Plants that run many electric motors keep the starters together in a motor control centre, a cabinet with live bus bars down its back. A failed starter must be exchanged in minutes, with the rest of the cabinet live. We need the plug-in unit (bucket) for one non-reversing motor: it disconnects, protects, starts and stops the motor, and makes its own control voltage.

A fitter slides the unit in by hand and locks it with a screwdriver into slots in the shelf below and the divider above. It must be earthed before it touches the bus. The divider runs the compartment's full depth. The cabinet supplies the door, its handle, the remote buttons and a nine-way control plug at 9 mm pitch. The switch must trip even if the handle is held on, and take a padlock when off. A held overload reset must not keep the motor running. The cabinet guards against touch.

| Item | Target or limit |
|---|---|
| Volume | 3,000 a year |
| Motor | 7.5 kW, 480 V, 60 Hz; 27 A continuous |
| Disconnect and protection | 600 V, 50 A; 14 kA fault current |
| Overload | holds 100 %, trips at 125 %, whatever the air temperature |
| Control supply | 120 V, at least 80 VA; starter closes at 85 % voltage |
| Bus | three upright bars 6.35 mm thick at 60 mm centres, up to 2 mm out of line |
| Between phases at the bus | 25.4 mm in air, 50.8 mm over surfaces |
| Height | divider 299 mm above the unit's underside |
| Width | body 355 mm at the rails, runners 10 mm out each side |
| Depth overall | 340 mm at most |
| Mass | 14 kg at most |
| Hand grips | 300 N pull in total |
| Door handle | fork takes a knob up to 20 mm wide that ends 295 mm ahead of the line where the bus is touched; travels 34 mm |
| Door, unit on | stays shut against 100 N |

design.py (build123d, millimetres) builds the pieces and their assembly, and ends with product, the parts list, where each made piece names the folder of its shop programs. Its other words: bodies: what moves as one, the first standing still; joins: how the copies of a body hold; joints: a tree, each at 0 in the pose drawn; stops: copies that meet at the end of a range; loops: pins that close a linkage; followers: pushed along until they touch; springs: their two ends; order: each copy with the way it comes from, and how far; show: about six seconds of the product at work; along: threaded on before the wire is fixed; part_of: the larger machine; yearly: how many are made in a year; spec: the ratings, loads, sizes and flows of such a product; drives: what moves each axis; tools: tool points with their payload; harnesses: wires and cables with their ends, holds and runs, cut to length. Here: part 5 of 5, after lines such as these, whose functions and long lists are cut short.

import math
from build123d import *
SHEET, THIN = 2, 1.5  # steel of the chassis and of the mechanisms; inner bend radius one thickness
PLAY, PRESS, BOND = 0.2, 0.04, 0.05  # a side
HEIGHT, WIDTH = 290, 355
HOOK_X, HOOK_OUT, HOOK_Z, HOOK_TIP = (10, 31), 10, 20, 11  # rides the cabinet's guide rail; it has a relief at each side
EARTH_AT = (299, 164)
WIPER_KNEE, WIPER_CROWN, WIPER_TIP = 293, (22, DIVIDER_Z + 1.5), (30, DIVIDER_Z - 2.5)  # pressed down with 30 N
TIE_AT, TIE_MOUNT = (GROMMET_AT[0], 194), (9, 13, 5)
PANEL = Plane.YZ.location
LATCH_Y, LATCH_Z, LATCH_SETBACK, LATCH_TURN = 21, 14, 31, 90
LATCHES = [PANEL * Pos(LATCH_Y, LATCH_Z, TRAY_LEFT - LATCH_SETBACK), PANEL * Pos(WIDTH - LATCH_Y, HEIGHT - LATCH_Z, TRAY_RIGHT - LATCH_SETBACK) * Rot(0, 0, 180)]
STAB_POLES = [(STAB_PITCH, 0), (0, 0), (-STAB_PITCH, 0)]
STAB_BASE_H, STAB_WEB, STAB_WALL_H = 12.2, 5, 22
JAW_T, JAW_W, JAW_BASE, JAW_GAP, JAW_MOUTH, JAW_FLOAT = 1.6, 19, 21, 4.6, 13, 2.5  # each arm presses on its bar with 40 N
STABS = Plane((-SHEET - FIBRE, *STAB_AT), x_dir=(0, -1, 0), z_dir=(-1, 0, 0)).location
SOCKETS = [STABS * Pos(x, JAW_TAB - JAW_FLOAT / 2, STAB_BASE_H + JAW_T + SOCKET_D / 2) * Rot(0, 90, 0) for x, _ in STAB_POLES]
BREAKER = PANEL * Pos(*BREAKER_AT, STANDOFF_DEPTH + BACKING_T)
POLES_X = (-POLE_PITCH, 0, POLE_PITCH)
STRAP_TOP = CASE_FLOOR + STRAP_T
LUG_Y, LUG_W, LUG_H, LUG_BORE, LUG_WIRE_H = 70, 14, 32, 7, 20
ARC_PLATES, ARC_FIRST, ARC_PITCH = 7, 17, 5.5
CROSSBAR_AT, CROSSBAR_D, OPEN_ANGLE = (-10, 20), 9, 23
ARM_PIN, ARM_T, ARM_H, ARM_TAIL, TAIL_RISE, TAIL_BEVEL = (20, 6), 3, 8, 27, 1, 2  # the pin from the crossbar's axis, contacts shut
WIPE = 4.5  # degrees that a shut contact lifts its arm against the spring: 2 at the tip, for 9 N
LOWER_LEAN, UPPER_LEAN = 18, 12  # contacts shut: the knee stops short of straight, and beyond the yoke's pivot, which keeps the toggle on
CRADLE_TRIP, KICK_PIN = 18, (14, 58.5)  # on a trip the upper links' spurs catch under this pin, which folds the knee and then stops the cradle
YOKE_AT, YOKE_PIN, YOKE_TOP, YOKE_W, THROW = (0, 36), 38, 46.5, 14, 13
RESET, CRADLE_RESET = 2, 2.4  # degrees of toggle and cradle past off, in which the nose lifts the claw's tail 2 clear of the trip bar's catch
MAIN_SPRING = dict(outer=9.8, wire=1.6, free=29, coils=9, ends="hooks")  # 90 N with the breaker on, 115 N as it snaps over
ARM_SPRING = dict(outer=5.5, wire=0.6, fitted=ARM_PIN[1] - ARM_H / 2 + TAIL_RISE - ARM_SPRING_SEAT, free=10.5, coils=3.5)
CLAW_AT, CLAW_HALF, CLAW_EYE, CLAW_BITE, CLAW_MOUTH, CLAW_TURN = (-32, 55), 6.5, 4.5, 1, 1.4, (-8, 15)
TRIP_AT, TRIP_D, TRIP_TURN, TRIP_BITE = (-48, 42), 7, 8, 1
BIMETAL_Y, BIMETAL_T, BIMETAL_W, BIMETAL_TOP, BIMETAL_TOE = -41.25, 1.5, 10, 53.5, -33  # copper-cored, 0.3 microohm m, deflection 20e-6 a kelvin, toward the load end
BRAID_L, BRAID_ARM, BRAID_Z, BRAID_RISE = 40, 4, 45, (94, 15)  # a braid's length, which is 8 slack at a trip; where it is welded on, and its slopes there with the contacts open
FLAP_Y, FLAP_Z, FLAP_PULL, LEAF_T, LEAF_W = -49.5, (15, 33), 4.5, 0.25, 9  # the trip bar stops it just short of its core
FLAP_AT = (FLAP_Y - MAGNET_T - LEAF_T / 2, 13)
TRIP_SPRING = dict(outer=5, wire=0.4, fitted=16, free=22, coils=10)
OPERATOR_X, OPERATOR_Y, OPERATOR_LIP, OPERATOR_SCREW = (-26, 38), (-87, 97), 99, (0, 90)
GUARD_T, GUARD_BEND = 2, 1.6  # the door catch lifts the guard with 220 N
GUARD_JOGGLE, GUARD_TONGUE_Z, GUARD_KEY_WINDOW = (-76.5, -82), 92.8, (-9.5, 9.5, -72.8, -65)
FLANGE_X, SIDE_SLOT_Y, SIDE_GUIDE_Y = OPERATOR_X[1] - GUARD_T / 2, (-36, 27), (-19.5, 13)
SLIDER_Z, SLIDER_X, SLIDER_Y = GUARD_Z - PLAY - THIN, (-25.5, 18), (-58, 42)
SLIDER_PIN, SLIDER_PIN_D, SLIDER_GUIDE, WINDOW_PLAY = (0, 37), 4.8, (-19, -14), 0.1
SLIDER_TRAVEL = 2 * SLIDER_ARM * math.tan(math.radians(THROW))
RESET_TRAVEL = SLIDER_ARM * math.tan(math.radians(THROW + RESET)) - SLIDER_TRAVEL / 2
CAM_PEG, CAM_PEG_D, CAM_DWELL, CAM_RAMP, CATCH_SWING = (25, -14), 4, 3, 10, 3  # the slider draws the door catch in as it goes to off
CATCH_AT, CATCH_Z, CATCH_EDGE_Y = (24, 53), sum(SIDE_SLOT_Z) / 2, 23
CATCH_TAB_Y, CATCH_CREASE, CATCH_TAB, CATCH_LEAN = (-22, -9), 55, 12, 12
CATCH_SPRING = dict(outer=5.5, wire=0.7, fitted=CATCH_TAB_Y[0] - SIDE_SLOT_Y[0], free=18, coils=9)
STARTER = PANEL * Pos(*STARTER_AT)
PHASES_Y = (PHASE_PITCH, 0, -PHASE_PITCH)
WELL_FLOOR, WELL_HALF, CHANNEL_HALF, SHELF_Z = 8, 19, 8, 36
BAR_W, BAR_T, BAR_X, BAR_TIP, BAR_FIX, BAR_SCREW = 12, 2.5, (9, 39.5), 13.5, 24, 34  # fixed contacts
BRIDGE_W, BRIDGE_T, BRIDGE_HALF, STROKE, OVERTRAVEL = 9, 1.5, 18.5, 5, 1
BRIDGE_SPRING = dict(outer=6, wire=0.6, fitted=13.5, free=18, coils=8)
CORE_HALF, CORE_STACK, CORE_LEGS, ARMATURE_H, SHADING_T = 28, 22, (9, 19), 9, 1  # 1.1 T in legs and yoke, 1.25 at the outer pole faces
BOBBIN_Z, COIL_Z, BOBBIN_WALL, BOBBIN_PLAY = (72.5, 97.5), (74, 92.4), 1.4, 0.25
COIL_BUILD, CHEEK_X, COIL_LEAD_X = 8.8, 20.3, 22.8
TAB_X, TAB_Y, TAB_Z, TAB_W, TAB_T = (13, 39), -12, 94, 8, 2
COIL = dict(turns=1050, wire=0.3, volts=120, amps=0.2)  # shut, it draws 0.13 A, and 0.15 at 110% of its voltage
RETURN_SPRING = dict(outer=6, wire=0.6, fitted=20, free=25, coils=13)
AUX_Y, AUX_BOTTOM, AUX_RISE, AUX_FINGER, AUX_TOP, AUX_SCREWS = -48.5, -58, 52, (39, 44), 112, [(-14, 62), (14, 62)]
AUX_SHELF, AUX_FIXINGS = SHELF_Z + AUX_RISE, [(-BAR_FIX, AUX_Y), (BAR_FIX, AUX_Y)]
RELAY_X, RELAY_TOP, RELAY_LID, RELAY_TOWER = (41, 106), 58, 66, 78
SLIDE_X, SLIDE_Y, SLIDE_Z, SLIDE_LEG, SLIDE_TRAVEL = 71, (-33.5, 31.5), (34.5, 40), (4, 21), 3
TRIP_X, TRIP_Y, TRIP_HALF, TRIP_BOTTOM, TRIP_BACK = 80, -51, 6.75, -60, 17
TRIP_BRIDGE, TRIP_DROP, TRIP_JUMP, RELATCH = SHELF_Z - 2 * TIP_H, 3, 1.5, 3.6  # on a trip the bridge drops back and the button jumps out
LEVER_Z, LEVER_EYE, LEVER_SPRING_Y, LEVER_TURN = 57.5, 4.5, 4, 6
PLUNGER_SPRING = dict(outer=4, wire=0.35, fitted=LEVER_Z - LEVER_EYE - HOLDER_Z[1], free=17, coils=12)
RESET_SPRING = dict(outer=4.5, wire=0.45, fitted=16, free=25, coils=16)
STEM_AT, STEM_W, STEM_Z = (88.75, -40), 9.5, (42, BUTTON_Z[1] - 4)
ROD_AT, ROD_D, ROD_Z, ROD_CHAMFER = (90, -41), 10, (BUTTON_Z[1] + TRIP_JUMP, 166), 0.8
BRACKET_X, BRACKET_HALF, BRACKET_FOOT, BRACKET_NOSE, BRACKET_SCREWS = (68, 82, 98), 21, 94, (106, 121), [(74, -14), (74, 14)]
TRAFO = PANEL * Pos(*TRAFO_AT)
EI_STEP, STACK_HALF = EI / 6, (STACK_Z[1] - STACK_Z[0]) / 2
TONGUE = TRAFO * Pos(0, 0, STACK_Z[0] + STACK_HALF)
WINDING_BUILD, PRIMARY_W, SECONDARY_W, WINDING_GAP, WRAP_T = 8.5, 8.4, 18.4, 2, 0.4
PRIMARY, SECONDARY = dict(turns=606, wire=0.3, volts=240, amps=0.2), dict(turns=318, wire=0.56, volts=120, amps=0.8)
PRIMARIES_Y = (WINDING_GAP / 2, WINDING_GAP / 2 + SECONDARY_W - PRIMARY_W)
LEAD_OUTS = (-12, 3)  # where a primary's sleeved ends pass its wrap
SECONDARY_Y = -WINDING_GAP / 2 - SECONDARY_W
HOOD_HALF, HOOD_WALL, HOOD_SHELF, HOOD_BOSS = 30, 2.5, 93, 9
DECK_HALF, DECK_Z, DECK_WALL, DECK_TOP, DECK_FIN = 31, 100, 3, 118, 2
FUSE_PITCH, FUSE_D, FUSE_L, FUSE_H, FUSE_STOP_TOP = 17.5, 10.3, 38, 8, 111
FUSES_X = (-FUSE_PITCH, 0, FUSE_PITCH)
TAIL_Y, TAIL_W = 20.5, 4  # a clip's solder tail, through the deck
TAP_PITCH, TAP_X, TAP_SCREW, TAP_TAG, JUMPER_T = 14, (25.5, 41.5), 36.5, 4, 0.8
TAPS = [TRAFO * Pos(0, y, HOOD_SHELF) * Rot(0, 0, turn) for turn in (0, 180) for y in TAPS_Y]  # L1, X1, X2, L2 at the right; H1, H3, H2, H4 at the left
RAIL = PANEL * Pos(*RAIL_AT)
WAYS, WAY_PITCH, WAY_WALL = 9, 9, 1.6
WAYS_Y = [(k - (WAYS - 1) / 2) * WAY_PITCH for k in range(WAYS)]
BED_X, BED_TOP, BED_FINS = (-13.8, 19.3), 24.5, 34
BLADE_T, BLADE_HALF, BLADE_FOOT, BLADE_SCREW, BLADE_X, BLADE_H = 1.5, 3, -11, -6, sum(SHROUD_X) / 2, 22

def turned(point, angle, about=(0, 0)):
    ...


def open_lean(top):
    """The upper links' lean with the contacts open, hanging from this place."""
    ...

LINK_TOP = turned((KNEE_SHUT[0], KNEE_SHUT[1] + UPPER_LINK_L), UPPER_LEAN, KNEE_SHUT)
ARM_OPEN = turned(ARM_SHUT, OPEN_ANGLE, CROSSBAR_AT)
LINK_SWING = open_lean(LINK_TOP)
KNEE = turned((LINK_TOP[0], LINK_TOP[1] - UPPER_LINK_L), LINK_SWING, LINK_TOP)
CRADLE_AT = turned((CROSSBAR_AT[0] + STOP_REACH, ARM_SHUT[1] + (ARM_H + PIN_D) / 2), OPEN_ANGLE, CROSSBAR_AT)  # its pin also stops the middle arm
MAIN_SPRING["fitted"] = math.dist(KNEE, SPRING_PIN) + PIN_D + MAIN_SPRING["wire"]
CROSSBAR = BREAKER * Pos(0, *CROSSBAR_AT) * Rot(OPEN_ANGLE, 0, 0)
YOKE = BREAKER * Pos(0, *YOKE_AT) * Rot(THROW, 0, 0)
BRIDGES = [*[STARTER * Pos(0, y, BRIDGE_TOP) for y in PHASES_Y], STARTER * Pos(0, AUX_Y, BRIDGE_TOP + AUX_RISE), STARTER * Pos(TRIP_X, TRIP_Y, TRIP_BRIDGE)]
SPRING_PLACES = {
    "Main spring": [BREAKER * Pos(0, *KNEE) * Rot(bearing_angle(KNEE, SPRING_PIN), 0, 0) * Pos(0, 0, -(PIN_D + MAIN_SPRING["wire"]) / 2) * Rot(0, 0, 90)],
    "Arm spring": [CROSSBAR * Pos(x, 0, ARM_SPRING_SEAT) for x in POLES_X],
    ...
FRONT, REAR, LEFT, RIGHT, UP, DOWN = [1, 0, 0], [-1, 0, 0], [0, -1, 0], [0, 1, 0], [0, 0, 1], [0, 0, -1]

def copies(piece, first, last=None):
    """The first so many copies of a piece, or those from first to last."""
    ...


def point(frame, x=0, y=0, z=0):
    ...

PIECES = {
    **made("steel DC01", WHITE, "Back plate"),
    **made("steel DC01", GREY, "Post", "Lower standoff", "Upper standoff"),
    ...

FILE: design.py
BODIES = {
    "frame": ["Back plate-1"],
    "lower latch": ["Latch stud-1", "Latch pawl-1", "Latch spring-1", "Latch clip-1"],
    "upper latch": ["Latch stud-2", "Upper pawl-1", "Latch spring-2", "Latch clip-2"],
    **{f"jaw {k}": [f"Stab jaw-{k}", f"Lead socket-{k}"] for k in (1, 2, 3)},
    "toggle": ["Yoke-1", "Toggle-1", "Yoke pin-1"],
    "slider": ["Slider-1"],
    "door catch": ["Door catch-1"],
    "cradle": ["Cradle-1", *copies("Shoulder rivet", 2)],
    "upper links": [*copies("Upper link", 2), "Knee pin-1"],
    "lower links": [*copies("Lower link", 2), "Link pin-1"],
    "crossbar": ["Crossbar-1", *copies("Arm pin", 2)],
    **{f"arm {k}": [f"Contact arm-{k}", f"Breaker tip-{k + 3}"] for k in (1, 2, 3)},
    "claw": ["Latch claw-1", "Claw pin-1"],
    "trip bar": ["Trip bar-1", *copies("Paddle insert", 3), *copies("Calibrating screw", 3)],
    **{f"trip armature {k}": [f"Trip armature-{k}", f"Armature rivet-{k}"] for k in (1, 2, 3)},
    "carrier": ["Carrier-1", "Contactor armature-1", "Armature pin-1", *copies("Magnet rivet", 6, 8), "Aux plunger-1"],
    **{f"bridge {k}": [f"Bridge-{k}", *copies("Starter tip", 9 + 2 * k, 10 + 2 * k)] for k in (1, 2, 3, 4)},
    "relay slide": ["Relay slide-1"],
    "relay plunger": ["Relay plunger-1", "Hook pin-1", "Bridge-5", *copies("Starter tip", 19, 20)],
    "reset button": ["Reset stem-1", "Reset button-1", "Shoulder rivet-5"],
    "trip lever": ["Trip lever-1", "Compensator-1", "Setting screw-1"],
    "reset rod": ["Reset rod-1", "Rod clip-1"],
}

JOINS = [
    ["Post gasket-1", "Post-1", "glue"], *[[nut, "Back plate-1", "press"] for nut in (*copies("Stab nut", 2), "Clinch nut-3")],
    *[[f"Latch clip-{k}", f"Latch stud-{k}", "snap"] for k in (1, 2)], ["Rod clip-1", "Reset rod-1", "snap"],
    *[[f"Lead socket-{k}", f"Stab jaw-{k}", "solder"] for k in (1, 2, 3)],
    *[[f"Breaker tip-{k}", f"Line strap-{k}", "solder"] for k in (1, 2, 3)],
    *[[f"Breaker tip-{k + 3}", f"Contact arm-{k}", "solder"] for k in (1, 2, 3)],
    *[[f"Starter tip-{k}", f"Fixed contact-{k}", "solder"] for k in range(1, 11)],
    *[[f"Starter tip-{k + 10}", f"Bridge-{(k + 1) // 2}", "solder"] for k in range(1, 11)],
    *[[f"Trip core-{k}", f"Breaker bimetal-{k}", "weld"] for k in (1, 2, 3)],  # to the foot
    *[[f"Breaker bimetal-{k}", f"Load strap-{k}", "solder"] for k in (1, 2, 3)],
    *[[f"Arc plate-{k + 1}", f"Chute side-{2 * (k // ARC_PLATES) + side}", "press"] for k in range(3 * ARC_PLATES) for side in (1, 2)],
    *[[f"{part}-{k}", other, "press"] for k in (1, 2) for part, other in (("Arm pin", "Crossbar-1"), ("Lower link", "Link pin-1"), ("Upper link", "Knee pin-1"), ("Frame pin", "Mechanism frame-1"),
                                                                        ("Clinch nut", "Mechanism frame-1"), ("Coil terminal", "Coil bobbin-1"), ("Shading ring", "Contactor core-1"))],
    *[[rivet, plate, "stake"] for rivet, plate in zip(copies("Shoulder rivet", 5), ["Cradle-1"] * 2 + ["Mechanism frame-1"] * 2 + ["Reset stem-1"])],
    *[[rivet, "Operator guard-1", "stake"] for rivet in ("Slider rivet-1", "Catch rivet-1")],
    ["Yoke pin-1", "Yoke-1", "press"], ["Toggle-1", "Yoke-1", "press"], ["Claw pin-1", "Latch claw-1", "press"],
    *[[f"Calibrating screw-{k}", f"Paddle insert-{k}", "glue"] for k in (1, 2, 3)], ["Setting screw-1", "Compensator-1", "glue"],  # locked with epoxy once set under current
    ["Armature pin-1", "Contactor armature-1", "press"], ["Aux plunger-1", "Carrier-1", "press"], ["Reset button-1", "Reset stem-1", "glue"],
    ["Bridge-5", "Relay plunger-1", "glue"], ["Hook pin-1", "Relay plunger-1", "press"],
    ["Compensator-1", "Trip lever-1", "weld"],
    *[[ring, "Contactor core-1", "glue"] for ring in copies("Shading ring", 2)],  # epoxy as well, against the armature's blows
    *[[cushion, "Contactor cover-1", "glue"] for cushion in copies("Core cushion", 2)],  # cut from self-adhesive sheet, so they stay in the cover as it is turned over
    *[[bimetal, "Relay base-1", "glue"] for bimetal in copies("Relay bimetal", 3)],  # cemented in their slots while a gauge holds their tips
    ["Coil winding-1", "Coil bobbin-1", "glue"],
    *[[coil, "Transformer bobbin-1", "glue"] for coil in (*copies("Primary winding", 2), "Secondary winding-1")],
    *[[f"Primary wrap-{k}", f"Primary winding-{k}", "glue"] for k in (1, 2)],
    *[[part, "Fuse block-1", "press"] for part in copies("Insert", 4) + copies("Transformer terminal", 8)], *[[insert, "Trip bar-1", "press"] for insert in copies("Paddle insert", 3)],
    *[[f"Fuse-{k}", f"Fuse clip-{k + end}", "snap"] for k in (1, 2, 3) for end in (0, 3)],
    *[[part, "Rail-1", "snap"] for part in copies("Terminal foot", 2) + copies("End stop", 2)],
    *[[part, "Terminal base-1", "weld"] for part in (*copies("Terminal foot", 2), "Terminal housing-1")],  # ultrasonic
]


def joint(name, kind, at, axis, span=None, on="frame", moves=None, **words):
    return {"name": name, "type": kind, "on": on, "moves": moves or name, "at": at, "axis": axis, **({"range": span} if span else {}), **words}


CLOSING = UPPER_LEAN - LINK_SWING
TRIPPED = open_lean(turned(LINK_TOP, -CRADLE_TRIP, CRADLE_AT)) + CRADLE_TRIP - LINK_SWING
# Under "after" stands also what a joint pushes ahead of it, and the main spring alone snaps the contacts and the cradle over
RESETTING = {"claw": CLAW_TURN[0], "cradle": -CRADLE_RESET}
TRIPPING = {"toggle": 2 * THROW, "contacts": TRIPPED, "trip bar": TRIP_TURN}
PAWLS = {"lower latch": ["Latch pawl-1", "Bottom tray-1"], "upper latch": ["Upper pawl-1", "Top tray-1"]}

JOINTS = [
    *[joint(name, "hinge", point(latch), REAR, [0, LATCH_TURN], holds_by=pair, lifted=name == "lower latch") for latch, (name, pair) in zip(LATCHES, PAWLS.items())],
    *[joint(f"jaw {k}", "slide", point(STABS, *pole, STAB_BASE_H), UP, [0, JAW_FLOAT], holds_by="load") for k, pole in enumerate(STAB_POLES, 1)],
    joint("toggle", "hinge", point(YOKE), LEFT, [-RESET, 2 * THROW], after=RESETTING),
    joint("slider", "slide", point(BREAKER, *SLIDER_PIN, SLIDER_Z), UP, [-RESET_TRAVEL, SLIDER_TRAVEL], after=RESETTING),
    joint("door catch", "hinge", point(BREAKER, *CATCH_AT, SLIDER_Z), FRONT, [0, CATCH_SWING + 0.5]),
    joint("cradle", "hinge", point(BREAKER, 0, *CRADLE_AT), LEFT, [-CRADLE_RESET, CRADLE_TRIP], after={**TRIPPING, "claw": CLAW_TURN[1]}),
    joint("claw", "hinge", point(BREAKER, 0, *CLAW_AT), RIGHT, list(CLAW_TURN), after={**TRIPPING, "cradle": CRADLE_TRIP}),
    joint("contacts", "hinge", point(BREAKER, 0, *LINK_TOP), RIGHT, [0, CLOSING], on="cradle", moves="upper links", after={"toggle": 2 * THROW, "cradle": 0}),
    joint("knee", "hinge", point(BREAKER, 0, *KNEE), RIGHT, on="upper links", moves="lower links"),
    joint("crossbar", "hinge", point(CROSSBAR), LEFT),
    *[joint(f"arm {k}", "hinge", point(BREAKER, x, *ARM_OPEN), RIGHT, [0, WIPE + 1], on="crossbar") for k, x in enumerate(POLES_X, 1)],
    joint("trip bar", "hinge", point(BREAKER, 0, *TRIP_AT), RIGHT, [0, TRIP_TURN]),
    *[joint(f"trip armature {k}", "hinge", point(BREAKER, x, *FLAP_AT), LEFT, [0, FLAP_PULL], flexes=f"Armature leaf-{k}", after={"trip bar": TRIP_TURN}) for k, x in enumerate(POLES_X, 1)],
    joint("contactor", "slide", point(STARTER, 0, 0, SHELF_Z), FRONT, [0, STROKE], moves="carrier"),
    joint("relay slide", "slide", point(STARTER, SLIDE_X, 0, SLIDE_Z[0]), DOWN, [0, SLIDE_TRAVEL], holds_by="load"),
    joint("reset button", "slide", point(STARTER, *STEM_AT, RELAY_TOP), FRONT, [-RELATCH, TRIP_JUMP], after={"relay slide": SLIDE_TRAVEL}),
    joint("trip lever", "hinge", point(STARTER, TRIP_X, TRIP_Y, LEVER_Z), LEFT, [0, LEVER_TURN], on="reset button"),
    joint("relay plunger", "slide", point(BRIDGES[4]), REAR, [0, TRIP_DROP]),
    *[joint(f"bridge {k}", "slide", point(bridge), REAR, [0, OVERTRAVEL], on="carrier") for k, bridge in enumerate(BRIDGES[:4], 1)],
    joint("reset rod", "slide", point(STARTER, *ROD_AT, BRACKET_NOSE[0]), REAR, [0, TRIP_JUMP + RELATCH], after={"reset button": -RELATCH}),
]

STOPS = [
    *[(name, at, *pair) for name, pair in PAWLS.items() for at in (0, LATCH_TURN)],
    *[(f"jaw {k}", at, f"Stab jaw-{k}", "Stab cap-1") for k in (1, 2, 3) for at in (0, JAW_FLOAT)],
    ("toggle", -RESET, "Toggle-1", "Breaker cover-1"), ("toggle", 2 * THROW, "Toggle-1", "Breaker cover-1"),
    ("contacts", 0, "Contact arm-2", "Frame pin-1"), ("contacts", CLOSING, "Knee pin-1", "Cradle-1"),
    ("cradle", CRADLE_TRIP, "Cradle-1", "Frame pin-2"),
    ("claw", CLAW_TURN[1], "Latch claw-1", "Trip bar-1"), ("trip bar", 0, "Trip bar-1", "Breaker base-1"), ("trip bar", TRIP_TURN, "Trip bar-1", "Breaker cover-1"),
    *[(f"trip armature {k}", FLAP_PULL, f"Trip armature-{k}", "Trip bar-1") for k in (1, 2, 3)],
    ("contactor", 0, "Carrier-1", "Contactor base-1"), ("contactor", STROKE, "Contactor armature-1", "Contactor core-1"),
    ("relay slide", 0, "Relay slide-1", "Relay bimetal-2"), ("relay slide", SLIDE_TRAVEL, "Relay slide-1", "Relay base-1"),
    ("relay plunger", 0, "Starter tip-20", "Starter tip-10"), ("relay plunger", TRIP_DROP, "Relay plunger-1", "Relay base-1"), ("trip lever", 0, "Trip lever-1", "Hook pin-1"),
    ("reset button", -RELATCH, "Reset stem-1", "Relay base-1"), ("reset button", TRIP_JUMP, "Reset stem-1", "Trip cover-1"),
    ("reset rod", 0, "Rod clip-1", "Reset bracket-1"), ("reset rod", TRIP_JUMP + RELATCH, "Reset rod-1", "Reset button-1"),
]

SPRING_ENDS = {
    "Main spring": (MAIN_SPRING, [("upper links", "toggle")]),
    "Arm spring": (ARM_SPRING, [("crossbar", f"arm {k}") for k in (1, 2, 3)]),
    "Trip spring": (TRIP_SPRING, [("trip bar", "frame"), ("claw", "frame")]),
    "Catch spring": (CATCH_SPRING, [("frame", "door catch")]),
    "Bridge spring": (BRIDGE_SPRING, [("carrier", f"bridge {k}") for k in (1, 2, 3, 4)]),
    "Return spring": (RETURN_SPRING, [("carrier", "frame")] * 2),
    "Reset spring": (RESET_SPRING, [("frame", "reset button")]),
    "Plunger spring": (PLUNGER_SPRING, [("relay plunger", "trip lever")]),
}


def put(names, way=None, travel=40, **words):
    return {"put": [names] if isinstance(names, str) else names, **({"from": way, "travel": travel} if way else {}), **words}


def group(name, steps, way=None, travel=40, **words):
    """Built on the bench, then fitted as one."""
    return [{"group": name, "steps": steps}, put("@" + name, way, travel, **words)]


def tipped_contact(k, way=None, **words):
    return group(f"fixed contact {k}", [put(f"Fixed contact-{k}"), put(f"Starter tip-{k}", REAR)], way, 60, **words)


def tipped_bridge(k, **way):
    return group(f"bridge {k}", [put(f"Bridge-{k}"), put(copies("Starter tip", 9 + 2 * k, 10 + 2 * k), FRONT)], **way)


def sprung_bridge(k):
    return [*tipped_bridge(k, path=[[-2, 0, 0], [0, 40, 0]]), put(f"Bridge spring-{k}", RIGHT)]


def latch_steps(k, pawl, clip_way):
    return [*group(f"latch {k}", [put(f"Latch stud-{k}"), put(f"Latch spring-{k}", REAR), put(pawl, REAR)], FRONT, 60), put(f"Latch clip-{k}", clip_way, 20)]


def pole_steps(k):
    """A pole's conductors, joined by their braid on the bench."""
    return group(f"pole {k}", [
        put(f"Breaker bimetal-{k}"), put(f"Trip core-{k}", UP), put(f"Load strap-{k}", REAR),
        *group(f"armature {k}", [put(f"Trip armature-{k}"), put(f"Armature leaf-{k}", DOWN), put(f"Armature rivet-{k}", UP)], DOWN), put(f"Strap rivet-{k}", REAR),
        *group(f"arm {k}", [put(f"Contact arm-{k}"), put(f"Breaker tip-{k + 3}", REAR)], FRONT)], FRONT, 60)


MECHANISM_STEPS = [
    put("Cradle-1"), put(copies("Upper link", 2), REAR),
    put("Shoulder rivet-1", path=[[0, 8, 0], [40, 0, 0]]), put("Shoulder rivet-2", path=[[0, -8, 0], [40, 0, 0]]),
    *group("crossbar", [
        put("Crossbar-1"), put(copies("Arm spring", 3), point(Rot(0, OPEN_ANGLE, 0), 1)),
        *[step for k in (1, 2, 3) for step in pole_steps(k)],
        put(copies("Lower link", 2), FRONT), put("Link pin-1", RIGHT, 60), put("Arm pin-1", LEFT, 20), put("Arm pin-2", RIGHT, 20)], REAR, 60),
    put("Knee pin-1", RIGHT, 70),
    *group("frame and yoke", [
        put("Mechanism frame-1"), put(copies("Clinch nut", 2), FRONT, 60), put("Yoke-1", FRONT),
        put("Shoulder rivet-3", path=[[0, 8, 0], [0, 0, -40]]), put("Shoulder rivet-4", path=[[0, -8, 0], [0, 0, -40]])], path=[[4, 0, 3], [0, 0, 90]]),
    put(copies("Frame pin", 2), path=[[0, 32, 0], [40, 0, 0]]), put("Main spring-1", path=[[0, 0, -8], [60, 0, -30]]), put("Yoke pin-1", RIGHT),
    put("Latch claw-1", path=[[0, 0, -2.5], [40, 0, 0]]), put("Claw pin-1", RIGHT, 70),
    *group("trip bar", [put("Trip bar-1"), put(copies("Paddle insert", 3), DOWN), put(copies("Calibrating screw", 3), DOWN)], LEFT, 100),
]

BREAKER_STEPS = [
    put("Breaker base-1"),
    *[step for k in (1, 2, 3) for step in group(f"line strap {k}", [put(f"Line strap-{k}"), put(f"Breaker tip-{k}", FRONT)], FRONT, 70)],
    put(copies("Base washer", 3), REAR), put(copies("Base screw", 3), REAR),
    *[step for k in (0, 1, 2) for step in group(f"arc chute {k + 1}", [
        put(f"Chute side-{2 * k + 1}"), put(copies("Arc plate", k * ARC_PLATES + 1, (k + 1) * ARC_PLATES), RIGHT), put(f"Chute side-{2 * k + 2}", RIGHT)], FRONT, 70)],
    *group("mechanism", MECHANISM_STEPS, FRONT, 80), put(copies("Base washer", 4, 11), REAR), put(copies("Base screw", 4, 11), REAR),
    put(copies("Lug", 6), FRONT, 70), put(copies("Lug washer", 6), REAR), put(copies("Lug screw", 6), REAR), put(copies("Clamp screw", 6), FRONT),
    put(copies("End barrier", 6), FRONT, 70), put(copies("Trip spring", 2), FRONT),
    *group("cover", [put("Breaker cover-1"), put("Toggle-1", point(Rot(0, THROW, 0), -1), 80)], path=[point(Rot(0, THROW, 0), 3.2), [110, 0, 0]]), put(copies("Cover screw", 4), FRONT),
]

CATCH_TILT = 20  # the door catch is hooked through the side slot and swung sideways into place
OPERATOR_STEPS = [
    put("Operator guard-1"), put("Slider-1", REAR, 70),
    put("Door catch-1", turn={"at": point(BREAKER, OPERATOR_X[1], 0, CATCH_Z), "axis": DOWN, "angle": CATCH_TILT},
        path=[point(Rot(0, 0, -CATCH_TILT), y=FLANGE_X - CATCH_CREASE), point(Rot(0, 0, -CATCH_TILT - CATCH_LEAN), y=-2 * CATCH_TAB), [-40, 0, 0]]),
    put(["Slider rivet-1", "Catch rivet-1"], REAR), put("Catch spring-1", RIGHT),
]

STARTER_STEPS = [
    put("Starter plate-1"), put("Contactor base-1", FRONT),
    *group("carrier", [put("Carrier-1"), *group("armature stack", [put("Contactor armature-1"), put(copies("Magnet rivet", 6, 8), RIGHT)], FRONT), put("Armature pin-1", RIGHT),
                       put("Aux plunger-1", DOWN), *[step for k in (1, 2, 3, 4) for step in sprung_bridge(k)]], FRONT, 60),
    *[step for k in range(1, 7) for step in tipped_contact(k, path=[[5, 0, 0], [0, 6 * (-1) ** k, 0], [55, 0, 0]])], put(copies("Fixing screw", 6), FRONT),
    put(copies("Return spring", 2), FRONT), put("Contactor housing-1", FRONT, 80),
    *group("magnet", [put("Coil bobbin-1"), put("Coil terminal-1", LEFT), put("Coil terminal-2", RIGHT), put("Coil winding-1", in_place="wound"),
                      *group("core stack", [put("Contactor core-1"), put(copies("Magnet rivet", 5), RIGHT)], FRONT), put(copies("Shading ring", 2), REAR)], FRONT, 60),
    *group("contactor cover", [put("Contactor cover-1"), put(copies("Core cushion", 2), REAR)], FRONT), put(copies("Starter washer", 4), FRONT), put(copies("Contactor screw", 4), FRONT, 130),
    *group("holding contact", [put("Aux housing-1"), *tipped_contact(7, UP), *tipped_contact(8, UP), put(copies("Fixing screw", 7, 8), FRONT)], DOWN), put(copies("Fixing screw", 11, 12), DOWN),
    *group("relay base", [put("Relay base-1"), put("Riser guard-1", REAR, 70), put([*copies("Load terminal", 2), "Raised terminal-1"], FRONT, 60),
                          put(copies("Starter washer", 7, 9), REAR), put(copies("Anchor screw", 3), REAR, 50)], FRONT, 130),
    put(copies("Starter washer", 5, 6), FRONT, 60), put(copies("Relay screw", 2), FRONT, 100),
    put(copies("Relay bimetal", 3), FRONT, 80), put("Relay slide-1", FRONT, 60), put("Reset spring-1", FRONT),
    *group("trip contact", [
        put("Relay plunger-1"), put("Hook pin-1", RIGHT), *tipped_bridge(5, way=DOWN),
        *group("stem and lever", [put("Compensator-1"), put("Trip lever-1", DOWN), put("Setting screw-1", DOWN), put("Reset stem-1", RIGHT), put("Shoulder rivet-5", LEFT)],
               path=[[0, 0, -2], [40, 0, 0]]),
        put("Plunger spring-1", RIGHT)], FRONT, 60),
    *tipped_contact(9, FRONT), *tipped_contact(10, FRONT), put(copies("Fixing screw", 9, 10), FRONT, 60),
    put(copies("Link strap", 3), path=[[25, 0, 0], [0, 15, 0], [70, 0, 0]]), put(copies("Overload element", 3), FRONT, 80), put(copies("Element screw", 6), FRONT, 60),
    put(copies("Wire saddle", 3), FRONT), put(copies("Saddle screw", 3), FRONT, 50), put(copies("Terminal screw", 10), FRONT, 50), put(copies("Control screw", 2), FRONT),
    put("Trip cover-1", FRONT, 70), put("Relay cover-1", FRONT, 70), put(copies("Lid screw", 4), FRONT, 60), put("Reset button-1", FRONT),
    *group("reset", [put("Reset bracket-1"), put("Reset rod-1", FRONT), put("Rod clip-1", DOWN, 20)], FRONT, 60), put(copies("Bracket screw", 2), FRONT, 60),
]

TRANSFORMER_STEPS = [
    put("Transformer bobbin-1"), put([*copies("Primary winding", 2), "Secondary winding-1"], in_place="wound"), put(copies("Primary wrap", 2), in_place="wound"),
    put("Transformer core-1", in_place="threaded"), put(copies("Transformer bracket", 2), REAR),
    *group("fuse block", [put("Fuse block-1"), put(copies("Insert", 4), REAR), put(copies("Fuse clip", 6), FRONT), put(copies("Clip rivet", 6), FRONT),
                          put(copies("Transformer terminal", 4), RIGHT), put(copies("Transformer terminal", 5, 8), LEFT)], FRONT),
    put(copies("Core screw", 4), REAR, 100), put("Voltage link-1", FRONT), put("Voltage link-2", FRONT), put(copies("Control screw", 3, 10), FRONT),
]

TERMINAL_STEPS = [
    put("Terminal base-1"), put(copies("Terminal foot", 2), REAR), put(copies("Terminal blade", WAYS), FRONT), put("Terminal housing-1", FRONT), put(copies("Binding screw", WAYS), FRONT),
]

STAB_STEPS = [
    put("Stab base-1"), *[step for k in (1, 2, 3) for step in group(f"jaw {k}", [put(f"Stab jaw-{k}"), put(f"Lead socket-{k}", REAR)], REAR)], put("Stab cap-1", REAR, 50),
]

ORDER = [
    put("Back plate-1"), put([*copies("Stab nut", 2), "Clinch nut-3"], FRONT), put("Grommet-1", FRONT), put("Tie mount-1", REAR), put("Mount screw-1", REAR),
    *group("bottom tray", [put("Bottom tray-1"), *latch_steps(1, "Latch pawl-1", UP)], DOWN), put(copies("Chassis washer", 2), FRONT), put(copies("Chassis screw", 2), FRONT),
    put(["Lower standoff-1", "Upper standoff-1"], FRONT), put(copies("Chassis washer", 5, 8), FRONT), put(copies("Chassis screw", 5, 8), FRONT),
    put("Stab liner-1", REAR), *group("stab block", STAB_STEPS, REAR), put(copies("Stab washer", 2), REAR, 60), put(copies("Stab screw", 2), REAR, 60),
    *group("starter", STARTER_STEPS, path=[[6, 0, 0], [0, 0, 40], [200, 0, 0]]), put(copies("Device screw", 4), FRONT, 130),
    *group("transformer", TRANSFORMER_STEPS, FRONT, 200), put(copies("Device screw", 5, 8), FRONT),
    put("Rail-1", FRONT, 200), put(copies("Device screw", 9, 10), FRONT), *group("terminal block", TERMINAL_STEPS, FRONT, 200), put(copies("End stop", 2), FRONT, 12), put("Earth screw-1", FRONT),
    put("Breaker backing-1", FRONT), *group("breaker", BREAKER_STEPS, FRONT, 120), put("Operator base-1", FRONT, 60), put(copies("Breaker screw", 2), FRONT, 130),
    # The line leads are clamped now; then their shield slides in under the operator base
    put("Line shield-1", LEFT, 110), put(copies("Breaker screw", 3, 4), FRONT, 130),
    *group("operator", OPERATOR_STEPS, turn={"at": point(BREAKER, 0, OPERATOR_Y[0] + PLAY, GUARD_TONGUE_Z + GUARD_T / 2), "axis": RIGHT, "angle": 27}, path=[point(Rot(0, 27, 0), z=10), [40, 0, 0]]), put("Guard screw-1", FRONT),
    *group("top tray", [put("Top tray-1"), *latch_steps(2, "Upper pawl-1", DOWN)], UP, 60),
    *[put(f"Chassis {part}-{k}", path=[[70, 0, 0], [0, 0, -25], [0, side, 0]]) for k, side in ((3, -40), (4, 40)) for part in ("washer", "screw")],
    put("Earth wiper-1", UP), put(copies("Wiper screw", 2), FRONT),
    put("Post-1", FRONT), put(copies("Post screw", 2), RIGHT), put("Post gasket-1", FRONT), put(copies("Fuse", 3), FRONT),
]

# ---------------------------------------------------------------- wiring
# Power: bus, 3 x 480 V, 27 A -> stabs -> line leads -> breaker -> load leads -> contactor -> overload relay -> motor terminals.
# Primary: two load leads, 480 V, 0.2 A -> L1 and L2 on the transformer -> fuses 2 and 1 -> H4 and H1 -> the primary halves, linked in series.
# Control: secondary, 120 V, 0.8 A -> fuse 3 -> wire 1 -> stop button (outside) -> wire 2 -> start button (outside) or holding contact
#          -> wire 3 -> contactor coil -> wire 4 -> trip contact -> the pull-apart terminal X2 -> X2 on the transformer, which is earthed to the back plate.
# Pull-apart terminals, from below: X2, 3, 2, run lamp (3), a spare, 1, the earth of the door's devices, two spares. Wire 4 does not leave the starter.
# Protective earth: trays and standoffs -> toothed washers -> chassis screws -> back plate -> earth wiper -> cabinet; every thread is masked from the paint.
# The post's screws bond it to the trays, whose countersinks are masked too; a serrated head bonds the guard to the operator base, which the breaker screws bond to the standoffs.

POWER_WIRE, BREAKER_AMPS, MOTOR_AMPS, PRIMARY_AMPS, CONTROL_AMPS = "AWG8 black 600 V", 50, 27, PRIMARY["amps"], SECONDARY["amps"]
TAP_WIRE = "AWG14 {} PTFE"
RING_T = 0.8  # tongue of a ring terminal


def end(on, by, at, out):
    return {"on": on, "by": by, "at": at, "out": out, **({"row": FRONT} if by.startswith("ring") else {})}


def lug_end(k):
    way = 1 if k <= 3 else -1
    return end(f"Lug-{k}", "screw", point(BREAKER, POLES_X[(k - 1) % 3], way * (LUG_Y + LUG_W / 2), STRAP_TOP + LUG_WIRE_H), [0, 0, way])


def starter_end(on, ring, side, y, z, x=0):
    return end(on, ring, point(STARTER, x + side * BAR_SCREW, y, z), [0, side, 0])


def second_ring(first, splay):
    """Each wire has a ring of its own; this one lies back to back on another, turned aside by so many degrees."""
    (x, y, z), (_, *out) = first["at"], first["out"]
    return {**first, "at": [x + RING_T, y, z], "out": [0, *[round(v, 3) for v in turned(out, splay)]]}


def pole_end(k):
    return starter_end(f"Fixed contact-{2 * k - 1}", "ring M5", -1, PHASES_Y[k - 1], SHELF_Z + BAR_T)


def tap_end(k):
    return end(f"Transformer terminal-{k}", "ring M4", point(TAPS[k - 1], TAP_SCREW, 0, TAB_T), RIGHT)


def tag_end(k):
    return end(f"Transformer terminal-{k}", "solder", point(TAPS[k - 1], TAP_X[0] + 1), REAR)


def tail_end(k):
    return end(f"Fuse clip-{k}", "solder", point(TRAFO, FUSES_X[(k - 1) % 3], TAIL_Y if k <= 3 else -TAIL_Y, HOOD_SHELF), REAR)


def winding_end(on, x, y):
    return end(on, "lead", point(TONGUE, x, y, STACK_HALF + BOBBIN_PLAY + BOBBIN_WALL + WINDING_BUILD), FRONT)


def blade_end(k):
    return end(f"Terminal blade-{k}", "ring M3", point(RAIL, BLADE_SCREW, WAYS_Y[k - 1], BED_TOP + BLADE_T), LEFT)


def sweeping(*way):
    """Points about 10 apart on a fair curve through these."""
    curve = Edge.make_spline([Vector(spot) for spot in way])
    steps = round(curve.length / 10)
    return [[round(v, 1) for v in curve @ (k / steps)] for k in range(steps + 1)]


def run(start, *way, **words):
    """Bent by hand along its points, which give its length."""
    return {"via": [start, 0, *way], "dressed": True, **words}


def wire(net, start, finish, kind, amps):
    return [net, f"{start}.1", f"{finish}.1", kind, amps]


def control_wire(net, start, finish, colour):
    return wire(net, start, finish, f"AWG14 {colour} 600 V", CONTROL_AMPS)


def single_lead(net, after, start, finish, kind, amps, *way):
    return {"name": f"Lead {net}", "after": after, "ends": {"a": start, "b": finish}, "runs": [run("a", *way, "b")], "wires": [wire(net, "a", "b", kind, amps)]}


def braid(k, x):
    """A slack loop, welded to its bimetal and to the contact arm's tail on the bench."""
    arm, bimetal = (point(Rot(0, rise, 0), z=1) for rise in BRAID_RISE)
    return {"name": f"Braid {k}", "after": f"@arm {k}",
            "ends": {"a": end(f"Contact arm-{k}", "weld", point(CROSSBAR, x, ARM_PIN[0] - ARM_TAIL, BRAID_ARM), arm),
                     "b": end(f"Breaker bimetal-{k}", "weld", point(BREAKER, x, BIMETAL_Y + BIMETAL_T / 2, BRAID_Z), bimetal)},
            "runs": [["a", BRAID_L, "b"]], "wires": [wire(f"1L{k}", "a", "b", "16 mm2 bare copper flex", BREAKER_AMPS)]}


def coil_end(k, side):
    """A sleeved end of the contactor's coil, soldered to its terminal clear of the bobbin."""
    flank, low = CORE_STACK / 2 + COIL_BUILD, sum(COIL_Z) / 2
    return single_lead(f"A{k}", "Coil winding-1", end("Coil winding-1", "lead", point(STARTER, side * flank, TAB_Y, low), [0.8, 0.6 * side, 0]),
                       end(f"Coil terminal-{k}", "solder", point(STARTER, side * COIL_LEAD_X, TAB_Y, TAB_Z), REAR),
                       "AWG28 white PTFE", COIL["amps"], point(STARTER, side * COIL_LEAD_X, TAB_Y, low + 4))


def hood_lead(net, start, finish, colour, amps, *way, kind="AWG22 {} PTFE"):
    """A sleeved lead under the fuse block, led through points of the transformer's frame."""
    name = f"{start['on']} to {finish['on']}"
    return {**single_lead(net, "Transformer terminal-8", start, finish, kind.format(colour), amps, *[point(TRAFO, *spot) for spot in way]), "name": name}


def winding_lead(*lead):
    """Its slack lets it be soldered while the fuse block is held off the core."""
    return {**hood_lead(*lead), "after": "Transformer bracket-1"}


PRIMARY_MIDDLES, SECONDARY_MIDDLE = [y + PRIMARY_W / 2 for y in PRIMARIES_Y], SECONDARY_Y + SECONDARY_W / 2
HOLD_OUT, COIL_IN = starter_end("Fixed contact-8", "ring M5", 1, AUX_Y, AUX_SHELF + BAR_T), starter_end("Coil terminal-1", "ring M4", -1, TAB_Y, TAB_Z + TAB_T)
HARNESSES = [
    *[braid(k, x) for k, x in enumerate(POLES_X, 1)],
    # The line leads are welded into their sockets before the stab block is shut
    {"name": "Line leads", "after": "@jaw 3",
     "ends": {**{f"stab{k}": end(f"Lead socket-{k}", "weld", point(socket), UP) for k, socket in enumerate(SOCKETS, 1)},
              **{f"lug{k}": {**lug_end(k), "after": "Breaker screw-1"} for k in (1, 2, 3)}},
     "holds": {"tie": {"tie": "Tie mount-1", "at": [-12.7, *TIE_AT], "along": UP, "after": "Breaker screw-1"}, "inside": {"at": [30, 149, 267], "along": FRONT}},
     "runs": [["stab1", 90, [-16, 152, 140], [-14, 151, 168], "tie"],
              ["stab2", 125, [-16, 212, 139], [-15, 205, 157], [-13, 175, 164], [-12.5, 155, 176], "tie"],
              ["stab3", 185, [-16, 272, 144], [-14, 264, 165], [-12, 220, 170], [-11.5, 175, 172], [-12.5, 156, 179], "tie"],
              run("tie", [-14.5, 149, 218], [-18, 149, 243], [-15, 149, 261], [0, 150, 268], "inside"),
              run("inside", [56, 138, 261], [74, 115, 261], [90, 80, 268], [104, 59, 277], [138, 56.5, 278], "lug1"),
              run("inside", [60, 141, 266], [85, 115, 270], [104, 94, 277], [138, 91.5, 278], "lug2"),
              run("inside", [60, 146, 272], [90, 133, 277], [138, 126.5, 278], "lug3")],
     "wires": [wire(f"L{k}", f"stab{k}", f"lug{k}", POWER_WIRE, MOTOR_AMPS) for k in (1, 2, 3)]},
    {"name": "Load leads", "after": "Breaker screw-1",
     "ends": {**{f"lug{k}": lug_end(k + 3) for k in (1, 2, 3)}, **{f"pole{k}": pole_end(k) for k in (1, 2, 3)}},
     "holds": {"gather": {"at": [51, 96, 76], "along": [0, 0.85, 0.5]}, "fan": {"at": [48, 122, 83], "along": [-0.2, 1, 0]}},
     "runs": [run("lug1", *sweeping([138, 55, 85], [139, 50, 59], [130, 42, 32], [110, 34, 13], [84, 32, 8], [62, 40, 17], [47, 55, 31], [43, 72, 47]), "gather"),
              run("lug2", *sweeping([139, 87, 82], [139, 72, 60], [125, 60, 39], [99, 55, 25], [72, 56, 22], [51, 64, 32], [46, 77, 49]), "gather"),
              run("lug3", *sweeping([138, 118, 80], [138, 95, 57], [130, 78, 42], [110, 70, 32], [84, 68, 33], [61, 73, 49], [53, 84, 65]), "gather"),
              run("gather", "fan"),
              run("fan", "pole1"), run("fan", [42, 143, 73], "pole2"), run("fan", [43, 138, 72], [42, 144, 48], "pole3")],
     "wires": [wire(f"1L{k}", f"lug{k}", f"pole{k}", POWER_WIRE, MOTOR_AMPS) for k in (1, 2, 3)]},
    # Ahead of the primary fuses the taps keep their full size
    {"name": "Primary taps", "after": "Breaker screw-1",
     "ends": {**{f"pole{k}": second_ring(pole_end(k), -30) for k in (1, 2)}, "tap1": tap_end(1), "tap2": tap_end(4)},
     "holds": {"pair": {"at": [40, 157, 114], "along": [-0.5, 0.4, 0.75]}, "taps": {"at": [36, 260, 188], "along": [0.6, 0.2, 0.8]}},
     "runs": [run("pole1", [43, 157, 101], "pair"), run("pole2", [47, 157, 76], [51, 151, 88], [47, 151, 103], "pair"),
              run("pair", *sweeping([30, 172, 130], [26, 215, 148], [28, 253, 170]), "taps"),
              run("taps", [56, 263, 218], [78, 266, 234], [91, 265, 240], "tap1"), run("taps", [56, 265, 200], [78, 266, 201], [91, 265, 199], "tap2")],
     "wires": [wire(f"1L{k}", f"pole{k}", f"tap{k}", "AWG14 black 600 V", PRIMARY_AMPS) for k in (1, 2)]},
    hood_lead("1L1", tag_end(1), tail_end(2), "black", PRIMARY_AMPS, (26, 23.5, 84), (20, 25, 78), (7, 25, 78), (0.5, 23.5, 84), kind=TAP_WIRE),
    hood_lead("1L2", tag_end(4), tail_end(4), "black", PRIMARY_AMPS, (26, -23.5, 84), (19, -26, 78), (-10, -26, 78), (-17, -23.5, 84), kind=TAP_WIRE),
    hood_lead("H1", tail_end(1), tag_end(5), "black", PRIMARY_AMPS, (-18, 23, 85), (-22, 25, 82), (-26, 23, 85)),
    hood_lead("H4", tail_end(5), tag_end(8), "black", PRIMARY_AMPS, (-2, -19, 87), (-17, -17.5, 85.5), (-26, -19, 85.5)),
    hood_lead("1", tail_end(3), tag_end(2), "red", CONTROL_AMPS, (17, 18, 86), (18, 10, 84.5), (26, 8, 84.5)),
    winding_lead("H1", winding_end("Primary winding-2", LEAD_OUTS[0], PRIMARY_MIDDLES[1]), tag_end(5), "black", PRIMARY_AMPS, (-10, 16, 86), (-5, 23, 86), (-7, 27, 77), (-20, 26, 74), (-26, 24, 80)),
    winding_lead("H2", winding_end("Primary winding-2", LEAD_OUTS[1], PRIMARY_MIDDLES[1]), tag_end(7), "blue", PRIMARY_AMPS, (5, 14, 88), (13, 8, 88), (10, -1, 88), (-12, -5, 88), (-19, -7, 85.3), (-26, -7, 85.3)),
    winding_lead("H2", winding_end("Primary winding-1", LEAD_OUTS[0], PRIMARY_MIDDLES[0]), tag_end(6), "blue", PRIMARY_AMPS, (-14, 5, 85), (-22, 4, 83), (-30, 3, 75), (-37, 5, 75), (-36, 9, 84), (-28, 8, 86)),
    winding_lead("H4", winding_end("Primary winding-1", LEAD_OUTS[1], PRIMARY_MIDDLES[0]), tag_end(8), "black", PRIMARY_AMPS, (3, 2, 85.5), (-4, -9, 85.5), (-22, -13, 85), (-34, -13, 82), (-35, -20, 82), (-27, -21, 86)),
    winding_lead("X1", winding_end("Secondary winding-1", 7, SECONDARY_MIDDLE - 2), tail_end(6), "red", CONTROL_AMPS, (9, -14, 85), (22, -14, 82), (33, -14, 79), (34, -20, 83), (27, -17, 85.3), (18, -18, 85.3)),
    winding_lead("X2", winding_end("Secondary winding-1", 12, SECONDARY_MIDDLE + 3), tag_end(3), "white", CONTROL_AMPS, (14, -6, 85), (22, -4, 83), (30, -3, 75), (37, -5, 75), (36, -9, 84), (28, -8, 86)),
    coil_end(1, -1), coil_end(2, 1),
    single_lead("1", "Earth screw-1", tap_end(2), blade_end(6), "AWG14 red 600 V", CONTROL_AMPS, *sweeping([91, 266, 226], [76, 272, 221], [52, 277, 216], [33, 289, 215], [27, 306, 216])),
    single_lead("PE", "Earth screw-1", end("Earth screw-1", "ring M5", point(PANEL, *EARTH_AT), UP), blade_end(7), "AWG14 green 600 V", 0,
                *sweeping([4, 299, 185], [5, 294, 205], [10, 285, 222], [21, 288, 229], [27, 304, 226])),
    single_lead("4", "Bracket screw-1", starter_end("Coil terminal-2", "ring M4", 1, TAB_Y, TAB_Z + TAB_T), starter_end("Fixed contact-9", "ring M5", -1, TRIP_Y, SHELF_Z + BAR_T, TRIP_X),
                "AWG14 red 600 V", CONTROL_AMPS, [92, 267, 47], [76, 262, 33], [67, 246, 18], [60, 233, 14], [40, 233, 13]),

    {"name": "Control wires", "after": "Earth screw-1",
     "ends": {"return": blade_end(1), "start": blade_end(2), "stop": blade_end(3), "run lamp": blade_end(4), "coil return": second_ring(blade_end(1), 0),
              "x2": tap_end(3), "x2 earth": second_ring(tap_end(3), 0), "earth": end("Earth screw-1", "ring M5", point(PANEL, *EARTH_AT), LEFT),
              "hold in": starter_end("Fixed contact-7", "ring M5", -1, AUX_Y, AUX_SHELF + BAR_T), "hold out": HOLD_OUT, "hold lamp": second_ring(HOLD_OUT, 30),
              "coil": COIL_IN, "coil hold": second_ring(COIL_IN, -30), "trip": starter_end("Fixed contact-10", "ring M5", 1, TRIP_Y, SHELF_Z + BAR_T, TRIP_X)},
     "holds": {"top": {"at": [18, 316, 145], "along": [0, 0.8, -0.6]}, "side": {"at": [14, 338, 110], "along": DOWN}, "floor": {"at": [12, 250, 9], "along": LEFT}, "left": {"at": [14, 165, 9], "along": LEFT},
               "drop": {"at": [38, 279, 186], "along": [-0.5, 0, -0.85]}},
     "runs": [run("return", [26, 306, 168], [22, 303, 157], "top"), run("start", [25, 300, 174], [19, 300, 158], "top"), run("stop", [25, 296, 182], [18, 296, 160], "top"),
              run("run lamp", [27, 303, 196], [25, 292, 185], [18, 292, 160], "top"), run("coil return", [30, 304, 171], [22, 302, 155], "top"),
              run("top", [15, 335, 130], "side", cover="white ties"), run("side", [22, 342, 80], [36, 347, 43], [40, 347, 21], "trip"),
              run("side", [14, 339, 40], [13, 334, 16], [12, 310, 9], "floor", cover="white ties"), run("floor", [22, 236, 8], [50, 240, 8], [64, 250, 9], [82, 268, 13], "hold out"),
              run("floor", [22, 232, 8], [50, 236, 8], [66, 249, 10], [70, 272, 21], [88, 272, 29], "hold lamp"),
              run("floor", "left", cover="white ties"), run("left", [24, 143, 7], [50, 137, 8], [72, 138, 13], [88, 147, 18], "hold in"),
              run("left", *sweeping([24, 146, 14], [55, 136, 28], [79, 134, 41], [96, 132, 37], [119, 132, 32], [145, 136, 35], [156, 142, 47], [148, 149, 61], [125, 148, 62], [103, 152, 54]), "coil"),
              run("left", *sweeping([24, 146, 18], [54, 136, 32], [78, 134, 45], [97, 132, 41], [119, 132, 36], [143, 135, 39], [152, 140, 50], [146, 149, 65], [125, 148, 67], [104, 153, 66]), "coil hold"),
              run("x2", [92, 267, 212], [76, 275, 209], [54, 278, 203], "drop"), run("x2 earth", [99, 264, 213], [93, 273, 212], [77, 279, 209], [55, 282, 203], "drop"),
              run("drop", [30, 284, 165], [22, 298, 154], "top"), run("drop", [24, 274, 172], [10, 272, 165], [3, 279, 164], "earth")],
     "wires": [control_wire("2", "stop", "hold in", "red"), control_wire("3", "start", "coil", "yellow"), control_wire("3", "coil hold", "hold out", "yellow"),
               control_wire("3", "hold lamp", "run lamp", "yellow"),
               control_wire("X2", "trip", "coil return", "red"), control_wire("X2", "return", "x2", "white"), wire("X2>PE", "x2 earth", "earth", "AWG14 green 600 V", 0)]},
]

product = {
    "name": "Motor control centre plug-in unit (bucket)",
    "yearly": 3000,
    "part_of": "motor control centre",
    "pieces": PIECES,
    "bodies": BODIES,
    "joins": JOINS,
    "joints": JOINTS,
    # The contactor's magnet pulls, with its coil hot, 12 N across its open gap (8.6 N at 85% of its voltage, against 6.4 N of springs), 74 N as the tips touch (against 31 N)
    # and 220 N when shut (against 37 N). It is rated within what it holds without end: 59 N, shut, at 85% and at the trough of the cycle
    "drives": [{"joint": "contactor", "by": ["Contactor core-1", "Contactor armature-1"], "rated": 50, "peak": 200, "speed": 250, "brake": False}],
    "stops": [{"joint": name, "at": at, "between": pair} for name, at, *pair in STOPS],
    "loops": [{"between": ["lower links", "crossbar"], "at": point(BREAKER, 0, *ARM_OPEN), "axis": RIGHT},
              {"between": ["toggle", "slider"], "type": "slot", "at": point(BREAKER, 0, -SLIDER_TRAVEL / 2, SLIDER_Z + THIN / 2), "axis": RIGHT, "along": point(Rot(0, THROW, 0), 1)}],
    "followers": [
        {"joint": "door catch", "between": ["Door catch-1", "Slider-1"], "toward": 1},
        *[{"joint": f"arm {k}", "between": [f"Breaker tip-{k + 3}", f"Breaker tip-{k}"], "toward": -1} for k in (1, 2, 3)],
        *[{"joint": f"bridge {k}", "between": [f"Starter tip-{10 + 2 * k}", f"Starter tip-{2 * k}"], "toward": -1} for k in (1, 2, 3, 4)],
        {"joint": "trip lever", "between": ["Setting screw-1", "Relay slide-1"], "toward": -1},
        {"joint": "relay plunger", "between": ["Hook pin-1", "Trip lever-1"], "toward": 1},
    ],
    "springs": [{"copy": f"{name}-{k}", "from": [start, point(place)], "to": [end, point(place, z=sizes["fitted"])]}
                for name, (sizes, ends) in SPRING_ENDS.items() for k, (place, (start, end)) in enumerate(zip(SPRING_PLACES[name], ends), 1)],
    "harnesses": HARNESSES,
    "order": ORDER,
    "show": [
        {"move": {"upper latch": LATCH_TURN}, "seconds": 0.6},
        {"move": {"toggle": 2 * THROW}, "seconds": 1},
        {"move": {"contacts": CLOSING, "cradle": 0}, "seconds": 0.3},
        {"move": {"contactor": STROKE}, "seconds": 0.4},
        {"move": {"relay slide": SLIDE_TRAVEL}, "seconds": 0.5},
        {"move": {"reset button": TRIP_JUMP, "contactor": 0}, "seconds": 0.3},
        {"move": {"reset rod": TRIP_JUMP + RELATCH, "reset button": -RELATCH}, "seconds": 0.4},
        {"move": {"relay slide": 0}, "seconds": 0.2},
        {"move": {"reset rod": 0, "reset button": 0}, "seconds": 0.3},
        {"move": {"trip bar": TRIP_TURN, **{f"trip armature {k}": FLAP_PULL for k in (1, 2, 3)}}, "seconds": 0.2},
        {"move": {"claw": CLAW_TURN[1]}, "seconds": 0.1},
        {"move": {"cradle": CRADLE_TRIP, "contacts": TRIPPED}, "seconds": 0.2},
        {"move": {"toggle": THROW, **{f"trip armature {k}": 0 for k in (1, 2, 3)}}, "seconds": 0.3},
        {"move": {"toggle": THROW / 2, "contacts": TRIPPED / 2, "cradle": CRADLE_TRIP / 2 - 1}, "seconds": 0.4},
        {"move": {"toggle": 0, "contacts": 0, "cradle": 0}, "seconds": 0.3},
        {"move": {"toggle": -RESET, "contacts": 0, **RESETTING}, "seconds": 0.2},
        {"move": {"trip bar": 0}, "seconds": 0.1},
        {"move": {"toggle": 0, "contacts": 0, "cradle": 0, "claw": 0}, "seconds": 0.2},
        {"move": {"upper latch": 0}, "seconds": 0.6},
    ],
    # 600 V, 50 A and 14 kA are the breaker's ratings, which need a type test; the transformer is linked for a 480 V bus, the starter carries 27 A, and the loss at that current is an estimate
    "spec": {"volts": 600, "amps": BREAKER_AMPS, "hz": 60, "ka": 14, "watts_lost": 40, "cooling": "AN", "ip": "IP00", "size": [303, WIDTH + 2 * HOOK_OUT, WIPER_CROWN[1]],
             "mates": [["Rail-1", "DIN rail"], ["Terminal foot-1", "DIN foot"], ["Fuse-2", "fuse 10x38"],
                       ["Fuse clip-2", "holder 10x38", point(TRAFO, z=DECK_Z + FUSE_H), UP],
                       ["Transformer core-1", "EI core 84"], ["Transformer bobbin-1", "EI bobbin 84"]],
             "swap": {"pull": FRONT, "grip": "Top tray-1", "release": "upper latch", "live": False, "tools": True},
             "grams": 12000},
}
